**Six-axis industrial robot arm, 10 kg payload, 1,500 mm reach**

**Who needs it**
- A rental firm hires arms to factories for machine tending, stacking, grinding and welding.
- Each arm moves between sites, meets new operators and programming errors, and may wait months in a store.

**Work**
- Carry 10 kg, its centre within 80 mm of the centre of the tool face, in any pose.
- Nominal reach 1,500 mm, from base axis to wrist centre.
- Repeatability ±0.1 mm.

| Axis | Travel, at least | Speed, at least |
|---|---|---|
| 1 Base | ±150° | 140°/s |
| 2 Shoulder | 85° forward, 60° back | 130°/s |
| 3 Elbow | 65° folded below square, opening to full reach | 200°/s |
| 4 Forearm roll | ±160° | 220°/s |
| 5 Wrist bend | ±100° | 240°/s |
| 6 Tool roll | ±300° | 300°/s |

**Hard use**
- Base, shoulder and elbow need mechanical end stops that survive a run-in at full speed and load. Sacrificial parts may be renewed afterward.
- The arm must not drop when power fails.
- Position memory must last 12 months without mains.
- A mechanic must be able to restore the zero position on site without measuring instruments.

**Fits**
- Floor: four anchors, M12 or M16, on a 300 mm square.
- Tool: ISO 9409-1-50-4-M6.
- Supply: 220 V class drives in a separate cabinet, with one detachable connection at the base.

**Limits**
- Arm mass no more than 150 kg.
- Dusty, dry workshops: IP50.

**Volume and maker**
- 1,500 arms a year.
- The maker machines, fabricates and assembles metal products, and has regular suppliers of castings, forgings, extrusions, mouldings, gears, heat treatment, finishes, drives and electrical parts.

**Design reasoning**

**1. Turn the payload into joint torques.**
I put the tool face 130 mm beyond the wrist centre, so the load can hang 210 mm from it. The link weights below are estimates.

| Axis | Static need | Rated drive |
|---|---|---|
| J2 | 98 N × 1.56 m + about 300 for the links = 453 N m | 5.7 × 121 × 0.8 = 550 N m |
| J3 | 98 × 0.93 + about 70 = 160 N m | 3.2 × 81 × 0.8 = 207 N m |
| J4 | 98 × 0.21 + 2 = 23 N m | 0.64 × 70.5 × 0.7 = 31.6 N m |
| J5 | 23 N m | 27 N m, the reducer's rating |
| J6 | 98 × 0.08 = 8 N m | 0.32 × 50 × 0.7 = 11 N m |

J1 works against inertia only, roughly 70 kg m² with the arm stretched. Its 1,225 N m peak gives about 17 rad/s², less the rotor's share. A 1 kW motor at J2 would give 3.2 × 121 × 0.8 = 310 N m, too little to hold the arm, so J2 gets a 1.8 kW motor, and J1 another of the same type. J2 then needs no balancer.

**2. Split the reach so that it can be used.**
J2 stands 145 mm ahead of J1. The upper arm is 630 mm long, and the wrist centre lies 720 mm along and 80 mm across from J3. The reach is 145 + 630 + √(720² + 80²) = 1,499 mm. It needs the elbow 83.7° open, inside its 85°, and the shoulder 90° forward, inside its 95°.

**3. Put the upper arm beside the turret.**
The main body of the arm casting lies 98 to 162 mm to one side, while the forearm stays in J1's plane. The J2 motor takes the opposite side. A two-cheeked arm would be stiffer in twist, but its second cheek would occupy the motor's place and need another bearing at each end. The J2 and J3 reducers therefore carry the tilting load in their own main bearings, as J1's does.

**4. Keep the middle of J1 for cables.**
A motor on the axis would push the cables outside. Round a 226 mm drum, ±150° means about 590 mm of cable to take up. I use a hollow cycloidal reducer of 32.54:1 and set the motor 88.5 mm off the axis, with a 27-tooth pinion on a 91-tooth gear: 109.7:1 in all. The cables rise through a tube of 44 mm bore.

The gear pair costs backlash. At 0.10 mm on the gear's 68.25 mm radius, it is 0.10 / 68.25 / 32.54 × 1,500 = 0.07 mm at full reach. The motor can shift 0.3 mm each way in its adapter, so each mesh is set with a dial gauge.

**5. Keep the wrist narrow.**
J5's motor lies across the root of the fork and drives through a belt with centres of 141 mm. On the J5 axis it would add its 110 mm length to one side of the wrist. J4 also has a belt, so that its strain-wave unit can stay hollow for the cables. J6's 40 mm motor fits inside the wrist body and drives its unit directly.

**6. Let the stops take a full run-in.**
The forces are estimates that include the rotors.
- J1, 50 kN: a 42CrMo4 pin in a polyurethane cap meets a fin on the base at ±166.5°. The force acts 18.5 mm from the root of the 25 mm nose: 50,000 × 18.5 / 1,534 mm³ = 600 MPa, against a yield of about 750.
- J2, 38 kN: a striker on the arm meets a buffer on a steel bar in front and a buffer on a cast seat behind, at −96° and +71.5°.
- J3, 18 kN: two ears on the elbow meet buffers on the upper arm, at −88° and +76°.

All lie just outside the controlled travel.

**7. Iron below, aluminium above.**
The base is ductile iron, so that its fin can yield locally under a blow instead of cracking. The turret and links are A356-T6. In iron, the castings beyond J2 would gain roughly 30 kg. That alone would break the mass limit and take J2 past its 550 N m.

**8. Give moving cables slack and parting points.**
Two loose loops in the base take J1's twist. Conduit loops pass J2 and J3, and bushed tubes lead through J4 and J5. Plug pairs under the elbow and wrist covers divide the harness. One socket on the rear panel connects the cabinet.

**Making**
- Base, turret and links: sand castings. Their closed hollows need cores that break up and leave through the openings. Most outer walls have about 2° draft; bearing seats and joint faces are milled.
- Elbow and wrist covers: injection moulded in ABS V0, with foam gaskets and a sleeve on each screw to limit the squeeze.
- Pinion: 16MnCr5, hobbed, case hardened and bore-ground. Centre gear: tempered 42CrMo4, hobbed last so that no heat distorts it.
- Cable tubes, shafts, pulleys, J4 band and tool flange: turned. Adapter, motor plates and stop bar: milled.
- Panels, keepers, bridges and belt guard: laser-cut sheet, folded where needed.
- Bought: braked servo motors with absolute encoders, reducers, belts, bearings, seals, stud buffers, connectors and fasteners.

**Assembly and service**
1. Fit the centre gear and cable tube to the J1 reducer, and screw it under the turret. Set the turret on the base and bolt it from below.
2. Add the J1 motor and set the mesh; then fit the J2 drive and stops.
3. Add the upper arm, then the elbow with its J3 drive and J4 reducer.
4. Build fork and wrist on the bench. Fit band, forearm and fork; the neck screws need a ball-ended bit.
5. Feed the main harness up from the base through the loose cable plates, then close the split fittings.
6. Fit the J4 and J5 motors and belts, zero the axes, and close the covers.
7. Each year, renew both cells and inspect the moving cables. The J4 belt comes off once the elbow plugs are parted, the forearm's earth wire is unscrewed, the belt guard is untied and removed, and the motor plate is slackened.

**Check against the brief**
- Payload: static torque met on J2 to J6 by the sums above. Reducer bearing moments: to be tested.
- Reach: met as a nominal figure; the exact sum is 1,499.4 mm, 0.6 mm short.
- Repeatability: to be tested. The J1 mesh alone can use 0.07 mm of the 0.2 mm band.
- Travel: met, at ±165°; 95° forward and 70° back; 75° folded and 85° open; ±180°; ±115°; ±360°.
- Speed: met, at 163, 148, 223, 250, 270 and 337°/s. At 223°/s the J3 motor turns at 3,010 rpm, just over its rated 3,000; the 200°/s asked for needs 2,700.
- Stops: to be tested, and J1's load is open. Its 70 kg m² carry about 283 J at 163°/s, but 50 kN over the cap's 5.5 mm wall takes up 275 J at most, so the force may be higher. A J1 run-in can also exceed the momentary rating of the reducer, which is no sacrificial part. Both loads have to be worked out before release, and the cap made thicker if either is too high. After a run-in the cap is renewed and reducer, pin seat and fin are inspected.
- Power failure: every motor has a brake; holding torque to be tested.
- Memory: met by calculation with fresh cells, 8 Ah / 0.6 mA = 13,300 h, or 18 months. Part-used cells must be renewed before a long storage.
- Zeroing: met. A 6 mm gauge pin fits paired holes at J1, J2, J3 and J5; J4 and J6 have notches.
- Floor and supply: met, with 18 mm holes on a 300 mm square, and 220 V motors on one base socket.
- Tool: met, for the ISO hole pattern (four M6 on a 50 mm circle), 31.5 mm pilot bore and rim. Tools made to the standard may locate on its 63 mm rim, and a plain 79 mm disc would be 16 mm too wide for them, so the front 7 mm of the flange are turned to 63 mm. Behind them a 79 mm collar, 10 mm thick, holds the J6 zero notch.
- Mass: met, at about 130 kg against 150.
- Moving between sites: not solved yet. The model has no lifting points; their places and a folded carrying pose must be settled first.
- Volume: sand castings suit 1,500 arms a year, but machining hours and suppliers' capacity are still to be worked out.
- IP50: to be tested. I claim no protection against water.
- Cable life: missed at J2 and J3, and still open. The J2 and J3 conduits flex at an estimated 38 to 59 mm radius, where 90 is advised. That can wear through 220 V cores and break earth wires in the same loop, leaving the arm live, so before release both loops must be re-routed to bend no tighter than 90 mm and to stay clear of the arm in every pose. Their paths and lengths, and the places of the fittings and bridges that hold their ends, have to be worked out for that. The model still has these tight loops. The J6 data pair bends at about 19 mm, where 7.5 times its 2.2 mm thickness makes 16.5. On the inside of its bundle it may bend tighter, so its life as J5 turns is to be tested.

design.py (build123d, millimetres) builds the pieces and their assembly, and ends with product, the parts list, where each made piece names the folder of its shop programs. Its other words: bodies: what moves as one, the first standing still; joins: how the copies of a body hold; joints: a tree, each at 0 in the pose drawn; couples: gears, screws, belts and cables; order: each copy with the way it comes from, and how far; show: about six seconds of the product at work; stands: false if it is held, hung or bolted down; mounted: what a wall, door or bench holds; yearly: how many are made in a year; spec: the ratings, loads, sizes and flows of such a product; drives: what moves each axis; tools: tool points with their payload; unit: two parts of one bought reducer or screw; harnesses: wires and cables with their ends, holds and runs, cut to length; tolerances: datums, sizes and fits that matter, by piece. Part 1 of 5:

FILE: design.py
"""Six-axis industrial robot arm: 10 kg payload, 1500 mm reach."""
from functools import cache
from math import acos, atan2, copysign, cos, degrees, hypot, pi, radians, sin, sqrt, tan
from typing import NamedTuple

from build123d import *


# ---------------------------------------------------------------- axes and pose
SHOULDER_X, SHOULDER_Z = 145, 465  # J2 from J1 and from the floor
ARM_LENGTH = 630  # J2 to J3
ELBOW_OFFSET = 80  # J3 to the J4 line
FOREARM_LENGTH = 720  # J3 to J5, along the J4 line
WRIST_LENGTH = 130  # J5 to the tool face
J2_POSE, J3_POSE, J5_POSE = 31.5, 59.6, 115  # upper arm back from upright, forearm folded down from square to the upper arm, wrist up from straight

# ---------------------------------------------------------------- shop standards
DRAFT = 2
LEAD_IN, SPOT_FACE, RING_TERMINAL = 0.5, 2, 1
EDGE_BREAK = 0.35  # on the castings' cut edges that a hand meets
FIT, EASY_FIT = 0.04, 0.15  # come off the spigots and shafts: in the drives, and between the forearm's pieces
PITCH = {3: 0.5, 4: 0.7, 5: 0.8, 6: 1, 8: 1.25, 10: 1.5, 16: 1.5, 25: 1.5}  # M16 and M25 are gland threads, EN 60423
CLEARANCE = {3: 3.4, 4: 4.5, 5: 5.5, 6: 6.6, 8: 9, 10: 11, 16: 18}
CORD, GROOVE_WIDTH, GROOVE_DEPTH = 1.5, 2, 1.15  # O-rings in face grooves
KEYS = {8: (3, 1.4), 14: (5, 2.3), 19: (6, 2.8), 22: (6, 2.8), 30: (5, 1.2)}  # DIN 6885: width, depth in the hub; a low key on the hollow shaft
DOWEL_SIZES = {5: (12, 7), 8: (20, 13), 12: (40, 24)}  # length, and how far it is pressed in
DOWEL_FLOAT = 1  # J1 to J4 are centred by their pilots; the dowel only clocks them, in a slot that leaves so much each way along the radius
WASHER_SIZES = {"Washer M4": (4.3, 9, 0.8), "Washer M5": (5.3, 10, 1), "Washer M8": (8.4, 16, 1.6), "Washer M10": (10.5, 20, 2),  # ISO 7089, 300 HV
                "Toothed washer M5": (5.3, 10, 0.6), "Toothed washer M8": (8.4, 15, 0.8)}  # DIN 6798
ZERO_PIN, PRESS = 6, 0.05  # an axis is at zero when a 6 mm gauge pin enters its pair of zero holes
X, Y, Z = Vector(1, 0, 0), Vector(0, 1, 0), Vector(0, 0, 1)


def facing(origin, out, x=None):
    """A face through origin that looks along out."""
    return Plane(origin, x_dir=x or (Y if abs(Vector(out).X) > 0.5 else X), z_dir=out)


def level(z, out=Z):
    return facing((0, 0, z), out)


def side(x, z, toward=0):
    """A plane across the pitch axes, so far toward the upper arm's side."""
    return facing((x, -toward, z), -Y)


def polar(radius, angle):
    return radius * cos(radians(angle)), radius * sin(radians(angle))


def ring(diameter, count, start=0):
    return [polar(diameter / 2, start + 360 * k / count) for k in range(count)]


def corners(width, height, *radius):
    return [(i * width / 2, j * height / 2, *radius) for i, j in ((1, 1), (-1, 1), (-1, -1), (1, -1))]


def shifted(points, by):
    return [(x + by[0], y + by[1], *r) for x, y, *r in points]


def mirrored(points):
    """The same places, seen from the other side."""
    return [(x, -y, *r) for x, y, *r in points]


def quartered(points):
    """A whole outline from its first quarter."""
    half = points + [(-x, *rest) for x, *rest in points[::-1]]
    return half + mirrored(half[::-1])


class Holes(NamedTuple):
    """Like holes in one face. kind: drill, flat (a counterbore), ream, dowel (reamed blind), slot (for a dowel, toward the face's origin),
    seat (a bore with a lead-in), tap or tap through."""
    face: Plane
    at: list
    d: float
    depth: float
    kind: str = "drill"
    above: float = 0  # metal that stands over the face and is cleared too
    fine: float = 0  # the pitch of a fine thread

    @property
    def pitch(self):
        return self.fine or PITCH.get(self.d)

    @property
    def core(self):
        return self.d - (self.pitch if "tap" in self.kind else 0.2 * (self.kind in ("ream", "dowel")))

    @property
    def drilled(self):
        return self.depth + (1 if self.kind == "dowel" else 2.5 * self.pitch)


CENTRE = [(0, 0)]


def seat(face, d, depth, above=0):
    return Holes(face, CENTRE, d, depth, "seat", above)


def plug_hole(face, depth, kind="tap through", above=0):
    """For a taper plug DIN 906 M10 x 1."""
    return Holes(face, CENTRE, 10, depth, kind, above, 1)


def dowel_holes(face, at, d, pressed=False):
    length, grip = DOWEL_SIZES[d]
    return Holes(face, at, d, grip if pressed else length - grip + 0.5, "dowel")


def dowel_slot(face, at, d):
    return dowel_holes(face, at, d)._replace(kind="slot")


# ---------------------------------------------------------------- bought drives
class Motor(NamedTuple):
    frame: float
    flange: float
    stator: float  # stator, brake and encoder end so far behind the mounting face
    brake: float
    length: float
    cap: float
    pilot: float
    pilot_height: float
    circle: float
    screw: int
    shaft: float
    shaft_length: float
    end_screw: int

    @property
    def bolts(self):
        return ring(self.circle, 4, 45)


MOTOR_130 = Motor(130, 12, 105, 145, 180, 100, 110, 5, 145, 8, 22, 55, 6)
MOTOR_80 = Motor(80, 8, 88, 120, 145, 72, 70, 3, 90, 6, 19, 35, 5)
MOTOR_60 = Motor(60, 7, 62, 90, 110, 54, 50, 3, 70, 4, 14, 30, 4)
MOTOR_40 = Motor(40, 5, 56, 82, 100, 36, 30, 2.5, 46, 4, 8, 25, 3)
SOCKET_BLOCK = (18, 32, 8)  # on the 60 frame, whose maker fits its sockets in either face


class Cycloid(NamedTuple):
    """Lengths run from the case's mounting face toward the output."""
    case: float
    flange: float
    spigot: float
    spigot_length: float
    nose: float
    nose_end: float
    carrier: float
    output: float
    bearing: float
    bore: float
    circle: float
    screw: int
    output_bolts: list
    output_screw: int
    seal: float  # the bore of the O-ring on the output face
    dowels: list
    ports: list  # grease ways through the carrier

    @property
    def bolts(self):
        return ring(self.circle, 16)


J2_CLUSTERS = [polar(r, a + b) for a in (0, 120, 240) for r, b in ((60, -16), (60, 0), (60, 16), (42, 0))]
J3_CLUSTERS = [(x, j * y) for j in (1, -1) for x, y in ((-24, 35), (0, 37), (24, 35))]
J1_UNIT = Cycloid(222, 54, 182, 8, 186, 68, 160, 82, 176, 78, 204, 8, ring(124, 8, 22.5), 10, 153, [(62, 0)], [(0, -62)])
J2_UNIT = Cycloid(210, 20, 170, 14, 170, 62, 140, 72, 158, 40, 190, 8, J2_CLUSTERS, 8, 50, [polar(52, 60)], [])
J3_UNIT = Cycloid(159, 18, 132, 18, 134, 34, 118, 42, 128, 34, 148, 6, J3_CLUSTERS, 10, 40, [(38, 0)], [(-38, 0)])
PORT_D, PORT_RING = 6, 14
J2_JACKING = Holes(level(J2_UNIT.flange), ring(J2_UNIT.circle, 2, 78.75), 7, J2_UNIT.flange)  # for a puller


class Wave(NamedTuple):
    """A strain-wave unit. steps: diameter, from, to, counted from the mounting face toward the output."""
    steps: tuple
    bore: float
    hub: float
    output: float
    hollow: float
    shaft: float
    bolts: list
    screw: int
    output_bolts: list
    output_screw: int
    dowels: list


J4_UNIT = Wave(((90, -6, 0), (110, 0, 20), (94, 20, 36)), 86, 76, 42, 30, 44, ring(102, 12, 15), 4, ring(62, 8), 5, [polar(31, 22.5)])
J5_UNIT = Wave(((88, -13, -7), (110, -7, 0), (90, 0, 8)), 80, 62, 13, 10, 18, ring(102, 12, 15), 4, ring(30, 8), 5, [(0, 24)])
J6_UNIT = Wave(((70, -3, 0), (86, 0, 7), (72, 7, 31)), 66, 60, 35, 10, 16, ring(79, 8, 22.5), 3,
               [polar(26, a + b) for a in (0, 90, 180, 270) for b in (-20, 20)], 4, [(-24, 0)])
J1_UNIT_RATIO, J2_RATIO, J3_RATIO, WAVE_RATIO = 32.54, 121, 81, 50

# ---------------------------------------------------------------- gears and belts
MODULE, PINION_TEETH, GEAR_TEETH, BACKLASH = 1.5, 27, 91, 0.05  # the pair's 0.1 is 0.07 at full reach
MESH_TRAVEL = 0.3  # the J1 motor slides so far each way in its recess: the backlash is set with a dial gauge, and the motor's four screws clamp it
PINION_WIDTH, PINION_LENGTH, PINION_HUB = 22, 51, 34
GEAR_WIDTH, GEAR_BORE, GEAR_Z, GEAR_RECESS, GEAR_WEB = 18, 60, 288, 104, 10
GEAR_BOLTS = ring(78, 6)
BELT_PITCH, BELT_WIDTH, BELT_BACK, PITCH_LINE = 3, 6, 1.2, 0.38  # HTD 3M
J4_BELT, J5_BELT = 300, 435
MOTOR_TEETH, J4_TEETH, J5_TEETH = 44, 62, 58
PULLEY_WIDTH, PULLEY_RIM, TOOTH_GAP, TOOTH_DEPTH = 8, 1.5, 2, 1.2
PULLEY_END, MOTOR_SETBACK = 23, 8  # from the motor plate's seat: out to the face of the pulleys, and back to the motor's
KEEPER_D, KEEPER_THICKNESS = 46, 1.5


def pitch_radius(teeth):
    return teeth * BELT_PITCH / 2 / pi


def centres(belt, teeth):
    free = belt - (MOTOR_TEETH + teeth) * BELT_PITCH / 2
    return (free + sqrt(free ** 2 - 8 * (pitch_radius(teeth) - pitch_radius(MOTOR_TEETH)) ** 2)) / 4


J4_CENTRES, J5_CENTRES = centres(J4_BELT, J4_TEETH), centres(J5_BELT, J5_TEETH)
SLIDE_THICKNESS, SLIDE_TRAVEL = 5, 4
SLIDE_OUTLINE = [(29, 45, 3), (-10, 45, 3), (-31, 30, 3), (-31, -30, 3), (-10, -45, 3), (29, -45, 3)]
SLIDE_BOLTS = [(x, y) for x in (-4, 12) for y in (-38, 38)]
SLIDE_BOSS = corners(58, 60, 6)
# The J4 belt guard, in the motor plate's frame: a foot, a wall beside the belt, a back behind it, and a shelf for two plugs.
GUARD_THICKNESS, GUARD_SPAN, GUARD_FOOT = 1.5, (-10, 56), (24, 45)
GUARD_WALL, GUARD_BACK, GUARD_SHELF, GUARD_TOP = 31, 30, -12, 52
GUARD_TONGUE = (77, 37)  # its end and its lower edge; it carries the tie that holds the wires on the J4 axis
GUARD_TIE = Holes(facing((60, GUARD_SHELF + GUARD_THICKNESS, 44.5), Y, -Z), CENTRE, CLEARANCE[3], GUARD_THICKNESS)
GUARD_NUT = (5.5, 2.4)
GUARD_BOLTS = [p for p in SLIDE_BOLTS if p[1] > 0]
GUARD_PLUGS, GUARD_PLUG_Z, GUARD_WINDOW = {"power": (39, 21), "signal": (9, 24)}, 43, 10  # place and length of each window
BEARING_BORE, BEARING_D, BEARING_WIDTH = 30, 42, 7  # 6806
BEARING_SEAT = BEARING_D - 0.02  # N7

# ---------------------------------------------------------------- stops: each takes a run-in at full speed and load, after which its polyurethane is renewed
# J1 has a tempered steel pin in a cap, good for 50 kN. The pin slides into its seat, and a set screw in its groove keeps it there.
# It meets a fin on the base, which is of ductile iron EN-GJS-500-7 to take the blow.
PIN_D, PIN_SUNK, PIN_NOSE, PIN_FILLET, PIN_SPIGOT = 30, 60, 25, 2, 13  # the spigot passes the cap's floor and bears the washer
PIN_GROOVE_D, PIN_GROOVE_WIDTH, PIN_GROOVE_AT = 26, 6, 38  # where the pin bears least on its seat
CAP_D, CAP_LENGTH, CAP_FLOOR = 36, 36, 3
PIN_END = CAP_LENGTH - CAP_FLOOR
PIN_THREAD = Holes(level(CAP_LENGTH), CENTRE, 8, 16.5, "tap")
BUFFER_D, BUFFER_HEIGHT, BUFFER_STUD = 32, 20, 15  # bought, for J3 and the rear of J2

# ---------------------------------------------------------------- base
BASE_TOP, BASE_DECK, SOLE, FOOT_HEIGHT, FOOT_RADIUS, ANCHOR_SQUARE = 170, 146, 18, 28, 32, 300
BASE_FLARE = [(157, SOLE), (151, SOLE + 1.5, 10), (129, 60, 150), (115, 115, 200), (113, BASE_TOP, 6)]
BASE_ROOM = [(138, SOLE - 6), (119, 58, 100), (105, 113, 100), (103, BASE_DECK, 8)]
SOLE_SQUARE, FOOT_START = 316, (114, 100)
ANCHOR_D, ANCHOR_TOP, ANCHOR_WASHER, ANCHOR_NUT = 12, 50, (13, 35, 5), (18, 10.8)
BASE_THROAT, SOLE_RELIEF, FOOT_PAD = 92, 1.5, 56
FLOOR_COVER_D, FLOOR_COVER_Z, FLOOR_COVER_THICKNESS = 298, 6, 1.5
FLOOR_COVER_BOLTS = ring(288, 6, 15)
BOX_END, BOX_WIDTH, BOX_TOP, BOX_WALL = -216, 176, 146, 8
BOX_MID = (BOX_TOP + SOLE) / 2
BOX_MOUTH = (144, 102)
BOX_ROOF = [(BOX_END, BOX_TOP - 2 * BOX_WALL), (-138, BOX_TOP - 2 * BOX_WALL, 10), (-118, BOX_TOP), (BOX_END, BOX_TOP)]  # doubled under the stop fin
STOP_FIN = [(-118, 13, 3), (-143, 13, 12), (-186, 42, 3), (-186, -42, 3), (-143, -13, 12), (-118, -13, 3)]
STOP_FIN_TOP, J1_ZERO_X = 225, -125
STOP_FIN_ROWS = [(BOX_TOP, 11), (BOX_TOP + 3, 7.5), (BOX_TOP + 10, 5.5), (BASE_TOP + 10, 2), (STOP_FIN_TOP, 0.2)]  # z, and how far it spreads toward its root
BASE_BRIDGE_X, OUTER_EARTH_AT = -118, (129, -118)
BASE_EARTHS = [polar(87, a) for a in (120, 240)]
DRAIN_FACE = facing((0, 113, 156), Y)  # old grease leaves under the J1 reducer
PANEL_SIZE, PANEL_THICKNESS = (168, 126), 4
PANEL_BOLTS = [*corners(156, 96), (0, 57), (0, -57)]
SOCKET_AT, SOCKET_SIZE, SOCKET_HEIGHT, SOCKET_WINDOW = (0, 27), (140, 43), 27, (112, 36)  # bulkhead housing, size 24B
SOCKET_BOLTS = shifted(corners(130, 32), SOCKET_AT)
INSERT_SIZE, INSERT_DEPTH = (44, 34), 8  # a block of three 12-pin modules
HATCH_AT, HATCH_SIZE, HATCH_WINDOW, HATCH_BOLTS = (0, -25), (156, 50), (128, 42), [(-71, 0), (71, 0)]
BOARD_AT, BOARD_SIZE, BOARD_THICKNESS, BOARD_STANDOFF = (-39, 0), (48, 30), 1.6, 8
BOARD_BOLTS = [(-19, -10), (19, 10)]
CELL_AT, CELL_D, CELL_LENGTH = (25, 0), 18.5, 50.5  # ER18505
CELL_PAD, CELL_PAD_FITTED = 3, 2  # foam
RATING_SIZE, RATING_THICKNESS = (78, 68), 1
RATING_BOLTS = corners(66, 56)
BOX_FACE = facing((BOX_END, 0, BOX_MID), -X, -Y)
RATING_FACE = facing((-165, -BOX_WIDTH / 2 + (BOX_MID - SOLE) * tan(radians(DRAFT)), BOX_MID), (0, -cos(radians(DRAFT)), sin(radians(DRAFT))))


class Hat(NamedTuple):
    """A strap with two feet."""
    inside: float
    height: float
    length: float
    width: float
    thickness: float
    span: float
    hole: float
    tabs: tuple = ()  # width, span and drop of two tabs that shut its ends
    slots: tuple = ()  # for a cable tie


BRIDGE = Hat(36, 27, 78, 14, 4, 66, 4, slots=tuple(shifted(corners(4, 6, 1), (x, 0)) for x in (-4, 4)))
CELL_STRAP = Hat(CELL_LENGTH + 0.8, CELL_D + CELL_PAD_FITTED, 76, 12, 1, 67, CLEARANCE[3], (12, 2 * CELL_D + 0.8, 11))
BRIDGE_BOLTS = [(0, -BRIDGE.span / 2), (0, BRIDGE.span / 2)]
J1_SEAT_Z = 248
J1_OUTPUT_Z = J1_SEAT_Z - J1_UNIT.output
BASE_HOLES = {
    "carrier seat": seat(level(BASE_TOP), J1_UNIT.carrier, BASE_TOP - J1_OUTPUT_Z),
    "carrier screws": Holes(level(J1_OUTPUT_Z), J1_UNIT.output_bolts, CLEARANCE[10], J1_OUTPUT_Z - BASE_DECK),
    "carrier spot faces": Holes(level(BASE_DECK, -Z), J1_UNIT.output_bolts, 20, 1, "flat"),
    "anchor holes": Holes(level(FOOT_HEIGHT), corners(ANCHOR_SQUARE, ANCHOR_SQUARE), CLEARANCE[16], FOOT_HEIGHT),
    "anchor spot faces": Holes(level(FOOT_HEIGHT), corners(ANCHOR_SQUARE, ANCHOR_SQUARE), 40, 1, "flat"),
    "locating holes": Holes(level(SOLE), [(-82, -134), (82, -134)], 6, SOLE, above=1),
    "earth spot face": Holes(level(FOOT_HEIGHT), [OUTER_EARTH_AT], 20, 1, "flat"),
    "earth screw": Holes(level(FOOT_HEIGHT - 1), [OUTER_EARTH_AT], 8, 13, "tap"),
    "floor cover screws": Holes(level(FLOOR_COVER_Z, -Z), FLOOR_COVER_BOLTS, 4, 8, "tap"),
    "bridge screws": Holes(facing((BASE_BRIDGE_X, 0, BOX_TOP), Z), BRIDGE_BOLTS, CLEARANCE[4], BOX_WALL),
    "inner earth spot faces": Holes(level(BASE_DECK, -Z), BASE_EARTHS, 16, 0.5, "flat"),
    "inner earth screws": Holes(level(BASE_DECK + 0.5, -Z), BASE_EARTHS, 5, 10, "tap"),
    "carrier dowel": dowel_slot(level(J1_OUTPUT_Z), J1_UNIT.dowels, 8),
    "tooling holes": Holes(level(J1_OUTPUT_Z), ring(130, 4, 45), 6.6, J1_OUTPUT_Z - BASE_DECK, above=BASE_TOP - J1_OUTPUT_Z),
    "zero hole": Holes(level(STOP_FIN_TOP), [(J1_ZERO_X, 0)], ZERO_PIN, 10, "dowel"),
    "drain port": Holes(level(J1_OUTPUT_Z), mirrored(J1_UNIT.ports), 8, 14, "flat"),
    "drain way": Holes(DRAIN_FACE, CENTRE, PORT_D, DRAIN_FACE.origin.Y + J1_UNIT.ports[0][1]),
    "drain plug": plug_hole(DRAIN_FACE, 10, "tap", 1),
    "panel screws": Holes(BOX_FACE, PANEL_BOLTS, 5, 9.5, "tap"),
    "rating plate screws": Holes(RATING_FACE, RATING_BOLTS, 3, 5, "tap"),
}

# ---------------------------------------------------------------- turret
TURRET_DRUM = [(0, 240), (131, 240), (131, 264, 5), (119, 268), (118, 274, 2), (113, 275), (112, 318, 5), (0, 322)]
DRUM_UNDERSIDE = [(-140, 244.4), (0, 241), (140, 244.4), (140, 230), (-140, 230)]  # draft from the parting
TURRET_RIBS, RIB_WIDTH, RIB_REACH, RIB_Z = (-63, 63), 18, 128, (243, 284)
UPRIGHT = [(-104, 312), (18, 530, 70), (130, 555), (234, 425), (228, 368), (178, 262, 6), (-80, 262)]
UPRIGHT_NEAR, UPRIGHT_FAR, PAD_FACE = 42, 20, 44
UPRIGHT_ROOM = [(-87, 323, 4), (-10, 460, 8), (22, 460, 8), (30, 410, 20), (60, 375, 8), (60, 323, 4)]
UPRIGHT_WALL = 8
SHOULDER_RADIUS, SHOULDER_RIM, J2_SEAT, J2_MOTOR_FACE, J2_MOTOR_WELL = 114, 50, 30, -10, 178
J2_TUNNEL = 90
ZERO_LUG, J2_ZERO = [(-12, 104), (-3, 127, 4), (7, 127, 4), (16, 104)], (2, 120)
PEG_X, PEG_Z = 137, 229
PEG_LUG = [(114, PEG_Z), (162, PEG_Z), (194, 298), (114, 298)]
PEG_LUG_WIDTH = 60
UPRIGHT_PANEL, UPRIGHT_PANEL_DEPTH = [(124, 270, 4), (169, 270, 4), (191, 318, 4), (124, 298, 4)], 3
J1_MOTOR_ANGLE = 82
J1_MOTOR_AT = polar(MODULE * (PINION_TEETH + GEAR_TEETH) / 2, J1_MOTOR_ANGLE)
J1_MOTOR_Z, J1_PAD_Z, J1_PAD_WIDTH, J1_PAD_FACED = 342, 321, 128, 112
ADAPTER_SPIGOT, ADAPTER_SPIGOT_LENGTH, ADAPTER_BOSS, ADAPTER_PLATE, ADAPTER_BORE = 60, 5, 108, 15, 48
ADAPTER_RING, TUBE_RING, TUBE_RING_Z = 98, 48, 7  # O-rings
ADAPTER_BOLTS = [polar(43, a) for a in (-10, 55, 125, 190)]
CABLE_WAY = 52
GEAR_ROOM = [(84, 250), (84, 278), (98, 284, 4), (98, 310, 4), (CABLE_WAY / 2, 310), (CABLE_WAY / 2, 326.5, 2), (19, 326.5), (13, 332), (0, 332)]
CABLE_HOOD = [(0, 318), (31, 318), (31, 331.3, 4), (0, 332.5)]  # closes the cable way behind the upright
PINION_ROOM, PINION_FLOOR = 54, 276
J1_TUBE_D, J1_TUBE_BORE, J1_TUBE_TOP, J1_TUBE_FLANGE, J1_TUBE_COLLAR = 50, 44, 322, 80, 4
J1_TUBE_BOLTS = ring(68, 4, 45)
J1_SEAL_D, J1_SEAL_WIDTH, J1_SEAL_Z = 62, 7, 310
J1_SEAL_LEAD, J4_SEAL_LEAD = (1.8, 5), (1.2, 3.5)  # the cones that open the seals' lips, DIN 3760
BUSH_WALL, BUSH_RIM, BUSH_LENGTH = 2, 2.5, 12  # nylon bushes keep the wires off the ends of the tubes
CABLE_PLATE_SIZE, CABLE_WINDOW, PLATE_THICKNESS = (112, 55), (84, 40), 2
CABLE_PLATE_BOLTS = corners(100, 43)
CABLE_FACE = side(0, 358, PAD_FACE)
BLIND_PLUG_AT, BLIND_PLUG_D = (32, -4), 12
FITTING_THREAD, FITTING_D, FITTING_LENGTH, FITTING_THROAT, SLEEVE_D = 30, 38, 26, 15, 25
STRIKER_Z = 60  # J2's striker and buffers begin here, over the heads of the reducer's screws
# J2's front stop is good for 40 kN. The bar's horn reaches up behind the hub, and its face lies square to the striker's way.
# The buffer is a shoe on the horn: a pad that is only squeezed, and a low web to the toe, by which two screws keep it on.
STOP_BAR_END, STOP_BAR_HEIGHT, TOE_END = 39, 32, 55
HORN = [(STOP_BAR_END, -1, 6.5), (77.5, 8, 4.5)]
STOP_BAR_OUTLINE = [(-STOP_BAR_END, 25), (-STOP_BAR_END, -25), (STOP_BAR_END, -25), *HORN, (59.5, 32), (STOP_BAR_END, 25, 40)]
STOP_BAR_BOLTS, STOP_BAR_DOWELS = [(-27, -8), (7, -8)], [(-10, -8), (24, -8)]
STOP_BAR_FACE = Plane(side(154, 350, STRIKER_Z).location * Rot(0, 0, 17))
STOP_PAD_SIZE, STOP_PAD_FACE = (78, 31), Plane(STOP_BAR_FACE.location * Pos(0, -10))
FRONT_BUFFER = [(STOP_BAR_END, -24), (TOE_END, -24, 2), (TOE_END, -3, 4.5), (78, 2.5, 6), (92, 22, 2), (77, 42, 2), (61, 30), *HORN[::-1]]
FRONT_BUFFER_STEP, FRONT_BUFFER_WEB = [(TOE_END, -16, 4.5), (TOE_END, 4, 4.5), (74, 8.5), (104, 31, 4.5), (104, -16, 4.5)], 16
FRONT_BUFFER_BOLTS, FRONT_BUFFER_GRIP, BUFFER_SLEEVE = [(-16, 8), (-16, 24)], 8, (5.2, 7)  # the screws are drawn onto steel sleeves
REAR_BUFFER_FACE = facing((19, -76, 460), Z)
BUFFER_BACKING = [(-1, 462, 2), (-1, 432, 6), (57, 391, 2), (38, 440, 30), (38, 462)]
BACKING_SIDE = [(-UPRIGHT_NEAR, 380), (-94, 435, 10), (-94, 470), (-UPRIGHT_NEAR, 470)]
GLAND_TILT = 29
MOTOR_GLAND_FACE = facing((-62, -2, 387), (-cos(radians(GLAND_TILT)), 0, sin(radians(GLAND_TILT))))
J1_PAD_END = 146
J2_TIE_FACE = facing((J1_MOTOR_AT[0], J1_PAD_END, 295), Y)
TURRET_HOLES = {
    "J1 case recess": Holes(level(J1_SEAT_Z - 4, -Z), CENTRE, J1_UNIT.case + 2, 4, "flat", 6),
    "J1 pilot": seat(level(J1_SEAT_Z, -Z), J1_UNIT.spigot, J1_UNIT.spigot_length + 1),
    "J1 case screws": Holes(level(J1_SEAT_Z, -Z), J1_UNIT.bolts, 8, 18, "tap"),
    "tube seal seat": seat(level(J1_SEAL_Z, -Z), J1_SEAL_D, J1_SEAL_WIDTH),
    "stop pin seat": seat(facing((PEG_X, 0, PEG_Z), -Z), PIN_D, PIN_SUNK),
    "stop pin screw": Holes(facing((PEG_X, PEG_LUG_WIDTH / 2, PEG_Z + PIN_GROOVE_AT), Y), CENTRE, 6, (PEG_LUG_WIDTH - PIN_D) / 2 + 1, "tap through"),
    "J1 zero hole": Holes(level(TURRET_DRUM[0][1], -Z), [(J1_ZERO_X, 0)], ZERO_PIN, 28, "ream"),
    "J2 zero hole": Holes(side(SHOULDER_X, SHOULDER_Z, 16), [J2_ZERO], ZERO_PIN, 24, "ream"),
    "adapter pilot": seat(facing((*J1_MOTOR_AT, J1_PAD_Z), Z), ADAPTER_SPIGOT, ADAPTER_SPIGOT_LENGTH + 1),
    "adapter screws": Holes(facing((*J1_MOTOR_AT, J1_PAD_Z), Z), ADAPTER_BOLTS, 6, 13, "tap"),
    "tooling holes": Holes(level(268), [polar(125, a) for a in (35, 135, 155)], 5, 27, above=1),
    "J2 case recess": Holes(side(SHOULDER_X, SHOULDER_Z, SHOULDER_RIM), CENTRE, J2_UNIT.case + 3, SHOULDER_RIM - J2_SEAT, "flat"),
    "J2 pilot": seat(side(SHOULDER_X, SHOULDER_Z, J2_SEAT), J2_UNIT.spigot, J2_UNIT.spigot_length + 2),
    "J2 case screws": Holes(side(SHOULDER_X, SHOULDER_Z, J2_SEAT), J2_UNIT.bolts, 8, 18, "tap"),
    "J2 motor well": Holes(facing((SHOULDER_X, UPRIGHT_FAR, SHOULDER_Z), Y), CENTRE, J2_MOTOR_WELL, UPRIGHT_FAR + J2_MOTOR_FACE, "flat"),
    "J2 motor pilot": seat(facing((SHOULDER_X, -J2_MOTOR_FACE, SHOULDER_Z), Y), MOTOR_130.pilot, MOTOR_130.pilot_height + 1),
    "J2 motor screws": Holes(facing((SHOULDER_X, -J2_MOTOR_FACE, SHOULDER_Z), Y), MOTOR_130.bolts, 8, 16, "tap"),
    "J2 grease outlet": plug_hole(facing((SHOULDER_X, -J2_MOTOR_FACE, SHOULDER_Z + 77), Y), 24),
    "cable plate screws": Holes(CABLE_FACE, CABLE_PLATE_BOLTS, 4, 8, "tap"),
    "stop bar screws": Holes(STOP_BAR_FACE, STOP_BAR_BOLTS, 10, 27, "tap"),
    "stop bar dowels": dowel_holes(STOP_BAR_FACE, STOP_BAR_DOWELS, 12, True),
    "buffer seat": Holes(REAR_BUFFER_FACE.offset(2), CENTRE, BUFFER_D + 2, 2, "flat"),
    "buffer stud": Holes(REAR_BUFFER_FACE, CENTRE, 8, BUFFER_STUD + 1, "tap"),
    "grease spot face": Holes(side(14, 296, 112), CENTRE, 14, 2, "flat", 2),
    "grease plug": plug_hole(side(14, 296, 110), 15),
    "tie mount screw": Holes(J2_TIE_FACE, CENTRE, 3, 7, "tap"),
    "gland spot face": Holes(MOTOR_GLAND_FACE, CENTRE, 34, 1, "flat", 2),
    "motor gland": Holes(MOTOR_GLAND_FACE.offset(-1), CENTRE, 25, 11, "tap through"),
}

# ---------------------------------------------------------------- upper arm: x from J2 to J3, z along both axes
ARM_INNER, ARM_PARTING, ARM_OUTER, ARM_WALL = 98, 118, 162, 7
ARM_HUBS = (88, 73)  # radii at J2 and J3
ARM_FRONT = [(138, -53), (300, -36), (480, -43)]
ARM_REAR = [(480, 79), (300, 87), (138, 89)]
ARM_FRONT_LEAVES = (16, 18)  # degrees past the hubs' widest points
# Contours of the arm: z, set-in at the hubs, set-in at the waist.
ARM_BACK = [(ARM_INNER + 2, 2, 13), (102, 1.4, 7), (106, 0.8, 2.6), (112, 0.3, 0.6), (ARM_PARTING, 0, 0)]
ARM_CROWN = [(ARM_PARTING, 0, 0), (130, 0.7, 0.7), (142, 1.6, 3), (152, 2.6, 8), (158.5, 4, 15), (ARM_OUTER, 6.5, 24)]
ARM_POCKETS = ((76, 118), (60, 114))  # radius, floor
ARM_ROOM = [(50, -26), (95, -28, 10), (150, -38, 30), (215, -29, 200), (300, -24, 300), (400, -25, 300), (480, -32, 100), (545, -36, 10),
            (600, -36), (600, 47), (545, 48, 10), (480, 68, 60), (300, 76, 300), (150, 78, 30), (95, 58, 10), (40, 56)]  # both flanks are an even 11 to 12 thick, so that they feed
SCOOP_AT, SCOOP_LENGTH, SCOOP_WIDTH, SCOOP_DEPTH = (314, 21), 390, 54, 13
ARM_PADS, ARM_PAD_SPAN, ARM_PAD_HEIGHT = [(104, 17), (517, 12)], 46, 3
ARM_PAD_BOLTS = [(x, y + j * ARM_PAD_SPAN / 2) for x, y in ARM_PADS for j in (-1, 1)]
ARM_TOOLING = [ARM_PAD_BOLTS[k] for k in (0, 1, 3)]
ARM_BRIDGES = [(83, 15), (562, 5)]
ARM_EARTHS = [polar(64, a) for a in (-38, -60)]
J3_COLLAR = [(80, ARM_INNER), (81, ARM_PARTING), (70, 128)]
COLLAR_RIB, COLLAR_RIB_TOP, COLLAR_RIB_ANGLES = [(66, -3.5), (80, -3.5, 2), (80, 3.5, 2), (66, 3.5)], 129, (70, 250)
HUB_SCREW_FACE = facing((606, 72.9, 134), (0.035, 1, 0.08), (1, -0.035, 0))  # for a clip of the user's hoses
STRIKER = [polar(89, -31), polar(122, -31), (140, 0), (142, 33), (106, 20.6)]
STRIKER_FLOOR = [(40, -50), (170, -50), (170, 90), (40, 90)]  # the wall is doubled under the striker, from flank to flank
# The elbow's ears meet two buffers, which stand back to back on a lug behind the arm and are only squeezed, with 20 kN at most.
J3_STOP_RADIUS, J3_STOP_Z, J3_STOP_ANGLES, J3_LUG_END = 104, 78, (189.5, 133.5), 61  # folded and open
J3_BUFFER_SEATS = [Plane(Pos(ARM_LENGTH, 0) * Rot(0, 0, angle) * facing((J3_STOP_RADIUS, -way * BUFFER_HEIGHT, J3_STOP_Z), (0, way, -tan(radians(DRAFT)))).location)
                   for angle, way in zip(J3_STOP_ANGLES, (1, -1))]
J3_LUG_FLOOR = [(497, -8, 12), (580, -8), (580, 85), (497, 85)]  # the wall is doubled under the lug
J3_ZERO = (96, 206)  # the zero hole's radius and angle
J3_ZERO_AT = shifted([polar(*J3_ZERO)], (ARM_LENGTH, 0))[0]
J3_SEAT = 60
ARM_SEAT = J2_SEAT + J2_UNIT.output
ARM_HOLES = {
    "J2 carrier seat": seat(level(ARM_INNER, -Z), J2_UNIT.carrier, ARM_SEAT - ARM_INNER),
    "J3 carrier seat": seat(facing((ARM_LENGTH, 0, ARM_INNER), -Z), J3_UNIT.carrier, ARM_SEAT - ARM_INNER),
    "J2 spot faces": Holes(level(ARM_POCKETS[0][1]), J2_CLUSTERS, 19, SPOT_FACE, "flat"),
    "J2 screws": Holes(level(ARM_POCKETS[0][1]), J2_CLUSTERS, CLEARANCE[8], ARM_POCKETS[0][1] - ARM_SEAT),
    "J3 spot faces": Holes(facing((ARM_LENGTH, 0, ARM_POCKETS[1][1]), Z), J3_CLUSTERS, 22, SPOT_FACE, "flat"),
    "J3 screws": Holes(facing((ARM_LENGTH, 0, ARM_POCKETS[1][1]), Z), J3_CLUSTERS, CLEARANCE[10], ARM_POCKETS[1][1] - ARM_SEAT),
    "J2 grease plug": plug_hole(level(ARM_POCKETS[0][1]), ARM_POCKETS[0][1] - ARM_SEAT),
    "J3 grease plug": plug_hole(facing((ARM_LENGTH + J3_UNIT.ports[0][0], 0, ARM_POCKETS[1][1]), Z), ARM_POCKETS[1][1] - ARM_SEAT),
    "J2 dowel": dowel_slot(level(ARM_SEAT, -Z), mirrored(J2_UNIT.dowels), 8),
    "J3 dowel": dowel_slot(facing((ARM_LENGTH, 0, ARM_SEAT), -Z), mirrored(J3_UNIT.dowels), 8),
    "J2 zero hole": Holes(level(STRIKER_Z, -Z), [J2_ZERO[::-1]], ZERO_PIN, 10, "dowel"),
    "J3 zero hole": Holes(facing((*J3_ZERO_AT, ARM_INNER), -Z), CENTRE, ZERO_PIN, 8, "dowel"),
    "accessory holes": Holes(level(ARM_OUTER + ARM_PAD_HEIGHT), ARM_PAD_BOLTS, 6, ARM_WALL + ARM_PAD_HEIGHT, "tap through"),
    "tooling holes": Holes(level(ARM_INNER, -Z), mirrored(ARM_TOOLING), 5, 2 * ARM_WALL + 4, above=ARM_INNER - STRIKER_Z),  # in line with those
    "bridge screws": Holes(level(ARM_OUTER), [(x, y + v) for x, y in ARM_BRIDGES for _, v in BRIDGE_BOLTS], CLEARANCE[4], ARM_WALL),
    "folded buffer stud": Holes(J3_BUFFER_SEATS[0], CENTRE, 8, BUFFER_STUD + 2, "tap"),
    "open buffer stud": Holes(J3_BUFFER_SEATS[1], CENTRE, 8, BUFFER_STUD + 2, "tap"),
    "hub screw": Holes(HUB_SCREW_FACE, CENTRE, 4, 9.5, "tap", 0.5),
    "earth spot faces": Holes(level(ARM_POCKETS[0][1]), ARM_EARTHS, 15, 0.5, "flat"),
    "earth screws": Holes(level(ARM_POCKETS[0][1] - 0.5), ARM_EARTHS, 5, 10.5, "tap"),
}

# ---------------------------------------------------------------- elbow: origin on J3, x along the forearm
SEAM_ENDS = ((-87, 48), (44, 211))
SEAM_LENGTH = hypot(SEAM_ENDS[1][0] - SEAM_ENDS[0][0], SEAM_ENDS[1][1] - SEAM_ENDS[0][1])
SEAM_ANGLE = degrees(atan2(SEAM_ENDS[1][1] - SEAM_ENDS[0][1], SEAM_ENDS[1][0] - SEAM_ENDS[0][0]))
SEAM_FACE = facing((Vector(SEAM_ENDS[0]) + Vector(SEAM_ENDS[1])) / 2, (*polar(1, SEAM_ANGLE + 90), 0), (*polar(1, SEAM_ANGLE), 0))
NOSE_X, NOSE_WALL, NOSE_THROAT = 194, 16, 76
# Sections: lower end, upper end, half width, fullness.
ELBOW_ROWS = [(*SEAM_ENDS, 60, 5), ((-15, 0), (72, 205), 65, 4.5), ((65, -26), (106, 196), 66, 4), ((130, -9), (142, 184), 67, 3.2),
              ((165, 6), (170, 170), 68, 2.5), ((NOSE_X, 12), (NOSE_X, 148), 68, 2)]
ELBOW_WALL, SEAM_RIM = 6, 10
BARREL_RIM, J3_MOTOR_FACE = 94, -68
BARREL = [(0, J3_MOTOR_FACE), (58, J3_MOTOR_FACE), (62, -56, 10), (87, -22, 20), (88, 0), (86, BARREL_RIM, 3), (0, BARREL_RIM)]
BARREL_LUG, BARREL_LUG_SPAN = [(82, -14), (104, -6, 4), (104, 6, 4), (82, 14)], (36, 4)  # for the zero hole
BARREL_LUG_FACE = facing((0, 0, 0), Z, polar(1, J3_ZERO[1] + 90))
NOSE_COLLAR = [(64, 173), (70, 179, 4), (70, NOSE_X)]
J4_ZERO = (NOSE_X + 0.5, 61)  # the gauge pin stands across the seam between nose and band: place and floor radius
BARREL_ROOM = [(34, -48, 4), (58, -48, 4), (80, -19, 12), (80, 33, 4), (34, 33, 4)]
J3_TUNNEL = 54
ELBOW_EARS = [[(70, 34), (127, 22, 18), (127, -11, 12), (70, -9)], [(-20, 84), (-52, 94, 30), (-90, 86, 7), (-58, 55.5)]]
EAR_ROOT, EAR_OVERHANG = (0, 30), 63
ELBOW_CHEEK = [(0, 60), (75, 20, 20), (164, 55, 20), (168, 118, 40), (124, 160, 70), (56, 178, 30), (10, 135, 20)]
CHEEK_FACE = 69
CHEEK_RIB, CHEEK_RIB_FACE = [(16, 169, 2), (46, 155), (49, 162), (20, 176, 2)], 64
ELBOW_BOSSES = [(68, 214, 36), (136, 195, 30), (180, 175, 14)]  # x, top, half length
INLET_AT, INLET_D, INLET_FACE, INLET_HOLE = (61, 127), 78, 71, 52
INLET_PAD, INLET_BOLTS = INLET_D + 4, ring(68, 4)
BULKHEAD_X, BULKHEAD_THICKNESS = 10, 14
SHAFT_GUARD_D, SHAFT_GUARD_WALL, SHAFT_GUARD_ENDS, SHAFT_GUARD_BOSS = 40, 2, (20, 160), 38  # keeps the wires off the J4 shaft
LEDGE = [(117, -46, 6), (176, -46, 6), (176, 46, 6), (117, 46, 6)]  # the motor plate's seat
J4_PLATE_FACE = facing((BULKHEAD_X, ELBOW_OFFSET + J4_CENTRES, 0), -X, -Y)
J3_GLAND_AT, J3_GLAND_BOSS = (92, 48), 36
ELBOW_EARTHS, ELBOW_EARTH_PAD = [(-45, -41), (-62, -41)], [(-37, -62), (-37, -34, 5), (-70, -34, 5), (-70, -62)]  # inside the rim
INSPECTION_AT, INSPECTION_BOSS = (169, ELBOW_OFFSET), 17  # a key reaches the set screw of the J4 unit's input through this plugged hole
J3_OUTLET_FACE = facing((-84, -13, 42), -X)
ELBOW_COVER_BOLTS = [*corners(182, 80), (16, 55), (16, -55)]
COVER_WALL, COVER_SEAT = 2.5, 3
GATE_WIDTH, GATE_LAP = 12, 1.2  # each cover is gated under its rim
GATE_RELIEF, GATE_LAND = 1.8, 1.3  # the gasket is notched clear of the gate's vestige, and seals on the rim behind it
GATE_NOTCH = [(way * (GATE_WIDTH / 2 + u), v, 1.5) for way, u, v in ((1, 4, 0), (1, 1, -GATE_RELIEF), (-1, 1, -GATE_RELIEF), (-1, 4, 0))]
GASKET, GASKET_FITTED, LIMITER_D, ELBOW_LIMITER_D = 1.5, 1, 4.5, 5.5  # foam under each cover; a sleeve on each screw sets its squeeze
ELBOW_COVER_HOLES = Holes(level(COVER_SEAT), ELBOW_COVER_BOLTS, ELBOW_LIMITER_D + 0.3, COVER_SEAT)
ELBOW_GASKET = [quartered(q) for q in ([(104.5, 18, 100), (99.5, 48.5, 25), (78, 57.5, 50), (45, 60, 200)], [(94.5, 26, 10), (76, 47, 10), (45, 50, 100)])]  # rim and window
ELBOW_COVER_ROWS = [((-SEAM_LENGTH / 2, 0), (SEAM_LENGTH / 2, 0), 60, 5), ((-86, 26), (82, 34), 55, 5), ((-48, 37), (56, 47), 40, 4)]
ELBOW_COVER_SHOULDER = (0.1, 0.05)  # the share of wall and roof that its round takes: about R5 outside and R2.5 inside
ELBOW_COVER_GATE = facing((-20, ELBOW_COVER_ROWS[0][2], 0), Z)
USER_SOCKET_D, USER_SOCKET_BOSS, USER_SOCKET_FACE = 16, 26, facing((134, ELBOW_OFFSET, J3_MOTOR_FACE), -Z)
ELBOW_HOLES = {
    "J3 case recess": Holes(level(BARREL_RIM), CENTRE, J3_UNIT.case + 2, BARREL_RIM - J3_SEAT, "flat"),
    "J3 pilot": seat(level(J3_SEAT), J3_UNIT.spigot, J3_UNIT.spigot_length + 2),
    "J3 case screws": Holes(level(J3_SEAT), J3_UNIT.bolts, 6, 14, "tap"),
    "inlet screws": Holes(facing((*INLET_AT, INLET_FACE), Z), INLET_BOLTS, 4, 8, "tap"),
    "inspection plug": plug_hole(facing((*INSPECTION_AT, INLET_FACE), Z), 14),
    "outlet spot face": Holes(J3_OUTLET_FACE.offset(1), CENTRE, 14, 1, "flat", 3),
    "J3 grease outlet": plug_hole(J3_OUTLET_FACE, 10, "tap"),
    "outlet way": Holes(J3_OUTLET_FACE, CENTRE, PORT_D, 28, "flat"),
    "J3 motor pilot": seat(level(J3_MOTOR_FACE, -Z), MOTOR_80.pilot, MOTOR_80.pilot_height + 1),
    "J3 motor screws": Holes(level(J3_MOTOR_FACE, -Z), MOTOR_80.bolts, 6, 14, "tap"),
    "J3 motor gland": Holes(facing((*J3_GLAND_AT, J3_MOTOR_FACE), -Z), CENTRE, 25, 16, "tap through"),
    "user socket": Holes(USER_SOCKET_FACE, CENTRE, USER_SOCKET_D, 10, "tap through"),
    "J3 zero hole": Holes(BARREL_LUG_FACE.offset(BARREL_LUG_SPAN[0]), [(J3_ZERO[0], 0)], ZERO_PIN, sum(BARREL_LUG_SPAN), "ream"),
    "J4 zero notch": Holes(facing((J4_ZERO[0], ELBOW_OFFSET, -NOSE_COLLAR[-1][0]), -Z), CENTRE, ZERO_PIN, NOSE_COLLAR[-1][0] - J4_ZERO[1], "flat"),
    "J4 pilot": seat(facing((NOSE_X, ELBOW_OFFSET, 0), X), J4_UNIT.steps[0][0], 7),
    "J4 unit screws": Holes(facing((NOSE_X, ELBOW_OFFSET, 0), X), J4_UNIT.bolts, 4, 11.5, "tap"),
    "shaft bearing seat": seat(facing((BULKHEAD_X - 2, ELBOW_OFFSET, 0), -X), BEARING_SEAT, BEARING_WIDTH + 2),
    "shaft guard seat": Holes(facing((BULKHEAD_X, ELBOW_OFFSET, 0), -X), CENTRE, SHAFT_GUARD_D + 0.1, SHAFT_GUARD_BOSS - BULKHEAD_X, "flat"),
    "tooling holes": Holes(facing((BULKHEAD_X - 2, ELBOW_OFFSET, 0), -X), [polar(31, a) for a in (45, 122, 238, 315)], 5, BULKHEAD_THICKNESS + 2),
    "motor plate screws": Holes(J4_PLATE_FACE, SLIDE_BOLTS, 4, 10, "tap"),
    "cover screws": Holes(SEAM_FACE, ELBOW_COVER_BOLTS, 4, 9.5, "tap"),
    "earth spot faces": Holes(SEAM_FACE, ELBOW_EARTHS, 15, 0.5, "flat"),
    "earth screws": Holes(SEAM_FACE.offset(-0.5), ELBOW_EARTHS, 5, 10, "tap"),
    "accessory holes": Holes(facing((ELBOW_BOSSES[0][0], ELBOW_BOSSES[0][1], 0), Y), [(0, -24), (0, 24)], 6, 8, "tap", 2),
}

# ---------------------------------------------------------------- forearm: origin on the J4 line over J3
BAND_D, BAND_START, BAND_END, BAND_SKIRT, BAND_SPIGOT, SPIGOT_HEIGHT = 132, 195, 248, 114, 84, 3

SHAFT_D, SHAFT_BORE, SHAFT_NOSE, SHAFT_END = 32, 24, 163, 192
SHAFT_START = BULKHEAD_X - PULLEY_END
SHAFT_KEYS, KEY_LENGTH, KEY_HEIGHT, KEY_SUNK = (0, 172), 14, 3, 1.9
J4_SEAL_X, J4_SEAL_WIDTH, J4_RING = 193, 4, 40  # a lip seal on the cable tube and an O-ring at the band shut the J4 unit's grease in
J4_HUB_D = 44
J4_TUBE_D, J4_TUBE_BORE, J4_TUBE_SEAT, J4_TUBE_START, J4_BUSH_WALL = 22, 18, 21, -20, 1
FORK_START = 497
FOREARM = [(67, BAND_END), (67, 260, 4), (50, 277, 25), (44, 305, 100), (33.5, 472, 20), (47, 490, 3), (47, FORK_START)]
FOREARM_ROOM = [(38, BAND_END), (38, 300, 50), (27.5, 470, 30), (25, FORK_START)]
ROOT_CIRCLE, NECK_CIRCLE, FOREARM_SCREWS, NECK_SPIGOT = 112, 80, 6, 64
ROOT_GRIP, NECK_GRIP, POCKET_WIDTH, POCKET_CORNER = 15, 10, 13, 2
ROOT_BOLTS, NECK_BOLTS = ring(ROOT_CIRCLE, FOREARM_SCREWS), ring(NECK_CIRCLE, FOREARM_SCREWS)
ROOT_DOWEL, NECK_DOWEL = ring(ROOT_CIRCLE, 1, 90), ring(NECK_CIRCLE, 1, 90)
# Pockets for the screws' heads: from, to, floor radius.
FOREARM_POCKETS = [(BAND_END + ROOT_GRIP, 286, ROOT_CIRCLE / 2 - 5), (466, FORK_START - NECK_GRIP, NECK_CIRCLE / 2 - 4.6)]
FOREARM_HOLES = {
    "band seat": seat(facing((BAND_END, 0, 0), -X), BAND_SPIGOT, SPIGOT_HEIGHT + 0.5),
    "root screws": Holes(facing((BAND_END, 0, 0), -X), ROOT_BOLTS, CLEARANCE[5], ROOT_GRIP),
    "fork seat": seat(facing((FORK_START, 0, 0), X), NECK_SPIGOT, SPIGOT_HEIGHT + 0.5),
    "neck screws": Holes(facing((FORK_START, 0, 0), X), NECK_BOLTS, CLEARANCE[5], NECK_GRIP),
    "root dowel": dowel_holes(facing((BAND_END, 0, 0), -X), ROOT_DOWEL, 5),
    "neck dowel": dowel_holes(facing((FORK_START, 0, 0), X), mirrored(NECK_DOWEL), 5),
}

# ---------------------------------------------------------------- fork and wrist
OVAL = ((577, 56), (FOREARM_LENGTH, 62))  # centres and radii of the cheeks' ends
FORK_HALF, FORK_GAP, FORK_FLOOR, FORK_RIM, FORK_CROTCH = 66, 45, 53, 9, 640
FORK_NECK = [((FORK_START, -47), (FORK_START, 47), 47, 2), ((518, -48), (518, 48), 51, 2.3), ((545, -51), (545, 51), 58, 3),
             ((580, -54), (580, 54), 62, 4)]
NECK_BORE, TIE_BAR_X, TIE_BAR_Y, TIE_HORN = 50, 505, -9, 20
J5_MOTOR_X = FOREARM_LENGTH - J5_CENTRES
J5_PLATE_FACE = facing((J5_MOTOR_X, 0, FORK_FLOOR), Z)
FORK_WINDOW = [(533, -22, 4), (546, -32, 4), (613, -32, 4), (613, 32, 4), (546, 32, 4), (533, 22, 4)]
FORK_PAD = (586, 44, 36, 65)  # x, length, width, top
WRIST_COVER_HEIGHT, WRIST_COVER_EDGE = 18, 10
OVAL_FLANK = degrees(acos((OVAL[0][1] - OVAL[1][1]) / (OVAL[1][0] - OVAL[0][0])))
WRIST_COVER_GATE = Plane(Pos(OVAL[1][0], 0) * Rot(0, 0, OVAL_FLANK - 90) * Pos(-15, OVAL[1][1]))
WRIST_COVER_BOLTS = [(x + u, v) for (x, r), angles in zip(OVAL, ((90, 180, 270), (-92, 0, 92))) for u, v in (polar(r - 4, a) for a in angles)]
WRIST_COVER_HOLES = Holes(level(COVER_SEAT), WRIST_COVER_BOLTS, LIMITER_D + 0.3, COVER_SEAT)
STUB_D, STUB_BORE, STUB_FLANGE, STUB_COLLAR = 44, 24, 64, 4  # the wrist's plugs pass the bore
STUB_FLOAT = 0.4  # end play at the support bearing; the J5 unit locates the wrist
STUB_BOLTS = ring(54, 4, 45)
J5_ZERO = 40  # under the cable cover; a rubber plug shuts the hole once the axis is zeroed
TIE_MOUNTS, FORK_EARTHS = [(620, -26), (684, -26), (620, 42)], [(623, 12), (623, -6)]
FORK_HOLES = {
    "neck screws": Holes(facing((FORK_START, 0, 0), -X), NECK_BOLTS, 5, 12, "tap"),
    "neck dowel": dowel_holes(facing((FORK_START, 0, 0), -X), NECK_DOWEL, 5, True),
    "J5 unit recess": Holes(facing((FOREARM_LENGTH, 0, FORK_HALF), Z), CENTRE, J5_UNIT.steps[1][0] + 0.4, FORK_HALF - FORK_FLOOR, "flat"),
    "zero hole": Holes(level(-FORK_FLOOR, -Z), [(FOREARM_LENGTH + J5_ZERO, 0)], ZERO_PIN, FORK_FLOOR - FORK_GAP, "ream"),
    "J5 unit seat": seat(facing((FOREARM_LENGTH, 0, FORK_FLOOR), Z), J5_UNIT.steps[2][0], FORK_FLOOR - FORK_GAP),
    "J5 unit screws": Holes(facing((FOREARM_LENGTH, 0, FORK_FLOOR), Z), J5_UNIT.bolts, 4, FORK_FLOOR - FORK_GAP, "tap through"),
    "motor plate screws": Holes(J5_PLATE_FACE, SLIDE_BOLTS, 4, FORK_FLOOR - FORK_GAP, "tap through"),
    "belt cover screws": Holes(level(FORK_HALF), WRIST_COVER_BOLTS, 3, 8, "tap"),
    "stub seat": seat(facing((FOREARM_LENGTH, 0, -FORK_FLOOR), -Z), STUB_D, FORK_FLOOR - FORK_GAP),
    "stub screws": Holes(facing((FOREARM_LENGTH, 0, -FORK_FLOOR), -Z), STUB_BOLTS, 4, FORK_FLOOR - FORK_GAP, "tap through"),
    "tie mount screws": Holes(level(-FORK_FLOOR, -Z), TIE_MOUNTS, 3, FORK_FLOOR - FORK_GAP, "tap through"),
    "earth spot faces": Holes(level(-FORK_FLOOR, -Z), FORK_EARTHS, 15, 0.5, "flat"),
    "earth screws": Holes(level(0.5 - FORK_FLOOR, -Z), FORK_EARTHS, 5, FORK_FLOOR - FORK_GAP - 0.5, "tap through"),
    "cable cover screws": Holes(level(-FORK_HALF, -Z), WRIST_COVER_BOLTS, 3, 8, "tap"),
}
WRIST_HALF, WRIST_BACK, WRIST_FRONT, WRIST_ROOM, J6_SEAT = 43, -46, 68, 32, 80
WRIST_BOLTS = corners(70, 70)
HUB_RING = 14  # O-rings in the wrist body and the tool flange shut the grease in at the bores of the J5 and J6 hubs
WRIST_EARTH_FACE, WRIST_EARTH_RIB = facing((50, 23, -21), X), [(-6, -15), (-6, 6, 6), (15, 6), (15, -15)]  # in a corner beside the motor
WRIST_HOLES = {
    "J5 output seat": seat(level(WRIST_HALF), J5_UNIT.hub, 3),
    "J5 output screws": Holes(level(WRIST_HALF - 3), J5_UNIT.output_bolts, CLEARANCE[J5_UNIT.output_screw], WRIST_HALF - 4 - WRIST_ROOM),
    "J5 dowel": dowel_holes(level(WRIST_HALF - 3), mirrored(J5_UNIT.dowels), 5),
    "zero hole": Holes(level(-WRIST_HALF, -Z), [(J5_ZERO, 0)], ZERO_PIN, 6, "dowel"),
    "cable way": Holes(level(-WRIST_HALF, -Z), CENTRE, 39.5, WRIST_HALF + WRIST_ROOM + 1, "flat"),
    "bearing seat": seat(level(-WRIST_HALF, -Z), BEARING_SEAT, BEARING_WIDTH),
    "plate screws": Holes(facing((WRIST_FRONT, 0, 0), X), WRIST_BOLTS, 5, 12, "tap"),
    "plate pilot": seat(facing((WRIST_FRONT, 0, 0), X), 78, SPIGOT_HEIGHT + 0.5),
    "earth spot face": Holes(WRIST_EARTH_FACE.offset(0.5), CENTRE, 14, 0.5, "flat"),
    "earth screw": Holes(WRIST_EARTH_FACE, CENTRE, 5, 10, "tap"),
}
J6_PLATE = J6_SEAT - WRIST_FRONT
J6_PLATE_HOLES = {
    "unit pilot": seat(level(J6_PLATE), J6_UNIT.steps[0][0], 3.5),
    "unit screws": Holes(level(J6_PLATE), J6_UNIT.bolts, 3, 6, "tap"),
    "zero notch": Holes(level(J6_PLATE), [(0, -WRIST_HALF)], ZERO_PIN, 6, "flat"),  # a stepped gauge lies in this notch and in the flange's
    "corner counterbores": Holes(level(J6_PLATE), WRIST_BOLTS, 10, 5.5, "flat"),
    "corner screws": Holes(level(J6_PLATE), WRIST_BOLTS, CLEARANCE[5], J6_PLATE),
    "motor pilot": seat(level(-SPIGOT_HEIGHT, -Z), MOTOR_40.pilot, J6_PLATE),
    "motor screws": Holes(level(J6_PLATE), MOTOR_40.bolts, 4, J6_PLATE + SPIGOT_HEIGHT, "tap through"),
}
ADAPTER_HEIGHT = J1_MOTOR_Z - J1_PAD_Z
ADAPTER_HOLES = {
    "motor pilot": seat(level(ADAPTER_HEIGHT), MOTOR_130.pilot + 2 * MESH_TRAVEL, MOTOR_130.pilot_height + 1),
    "pinion way": Holes(level(ADAPTER_HEIGHT - 6), CENTRE, ADAPTER_BORE, ADAPTER_HEIGHT - 6 + ADAPTER_SPIGOT_LENGTH, "flat"),
    "hood relief": Holes(facing((-J1_MOTOR_AT[0], -J1_MOTOR_AT[1], ADAPTER_HEIGHT - ADAPTER_PLATE), -Z), CENTRE, 66, 6.5, "flat"),
    "counterbores": Holes(level(ADAPTER_HEIGHT - 6), ADAPTER_BOLTS, 11, 6, "flat"),
    "pad screws": Holes(level(ADAPTER_HEIGHT - 6), ADAPTER_BOLTS, CLEARANCE[6], ADAPTER_HEIGHT - 6),
    "motor screws": Holes(level(ADAPTER_HEIGHT), MOTOR_130.bolts, 8, ADAPTER_PLATE, "tap through"),
}
FLANGE_D, FLANGE_THICKNESS, FLANGE_RECESS, FLANGE_COLLAR = 79, 17, 2, 10  # the collar behind the tool's rim holds the J6 zero notch
TOOL_RIM, TOOL_PILOT, TOOL_PILOT_DEPTH, TOOL_CIRCLE = 63, 31.5, 6, 50  # rim, pilot, screws and dowel of ISO 9409-1-50-4-M6, with two more screws
FLANGE_HOLES = {
    "counterbores": Holes(level(FLANGE_THICKNESS), J6_UNIT.output_bolts, 8, 6, "flat"),
    "output screws": Holes(level(FLANGE_THICKNESS), J6_UNIT.output_bolts, CLEARANCE[4], FLANGE_THICKNESS - FLANGE_RECESS),
    "tool screws": Holes(level(FLANGE_THICKNESS), ring(TOOL_CIRCLE, 4, 45) + ring(TOOL_CIRCLE, 2, 90), 6, FLANGE_THICKNESS - FLANGE_RECESS, "tap through"),
    "tool dowel": Holes(level(FLANGE_THICKNESS), ring(TOOL_CIRCLE, 1), 6, FLANGE_THICKNESS - FLANGE_RECESS, "ream"),
}
FLANGE_BACK_HOLES = {
    "output dowel": dowel_holes(level(FLANGE_RECESS, -Z), mirrored(J6_UNIT.dowels), 5),
    "zero notch": Holes(level(0, -Z), [(0, FLANGE_D / 2)], ZERO_PIN, 8, "flat"),
}


# ---------------------------------------------------------------- features
def outline(points, plane=Plane.XY):
    """A sketch through points (x, y), or (x, y, corner radius)."""
    if sum(a[0] * b[1] - a[1] * b[0] for a, b in zip(points, [*points[1:], points[0]])) < 0:
        points = points[::-1]
    with BuildSketch() as sketch:
        with BuildLine():
            Polyline([p[:2] for p in points], close=True)
        make_face()
        for x, y, radius in (p for p in points if len(p) > 2):
            fillet(sketch.vertices().sort_by_distance((x, y, 0))[0], radius)
    return plane * sketch.face()


def turned(points, plane=Plane.XY, mode=Mode.ADD):
    """Revolves the outline (radius, height) about the plane's normal."""
    revolve(plane * outline(points, Plane.XZ), Axis(plane.origin, plane.z_dir), mode=mode)


def raised(points, plane, height, taper=0, mode=Mode.ADD):
    extrude(outline(points, plane), abs(height), dir=plane.z_dir * copysign(1, height), taper=taper, mode=mode)


def round_bar(d, start, end, plane=Plane.XY, mode=Mode.ADD):
    with Locations(plane.offset((start + end) / 2)):
        Cylinder(d / 2, abs(end - start), mode=mode)


def boss(d, start, end, plane=Plane.XY, mode=Mode.ADD):
    """A round boss with draft, d across at its end."""
    turned([(0, start), (d / 2 + abs(end - start) * tan(radians(DRAFT)), start), (d / 2, end), (0, end)], plane, mode)


def slab(points, plane, up, down, edge=0):
    """An outline drawn both ways from the parting, with draft and rounded edges."""
    with BuildPart() as part:
        raised(points, Plane.XY, up, DRAFT)
        raised(mirrored(points), level(0, -Z), down, DRAFT)
        if edge:
            faces = part.faces().sort_by(Axis.Z)
            fillet(faces[0].edges() + faces[-1].edges(), edge)
    return plane * part.part


def slot_outlines(h, inset=0):
    with BuildSketch() as sketch:
        for x, y in h.at:
            with Locations((x, y)):
                SlotCenterToCenter(2 * DOWEL_FLOAT, h.d - 2 * inset, rotation=degrees(atan2(y, x)))
    return [h.face * face for face in sketch.faces()]
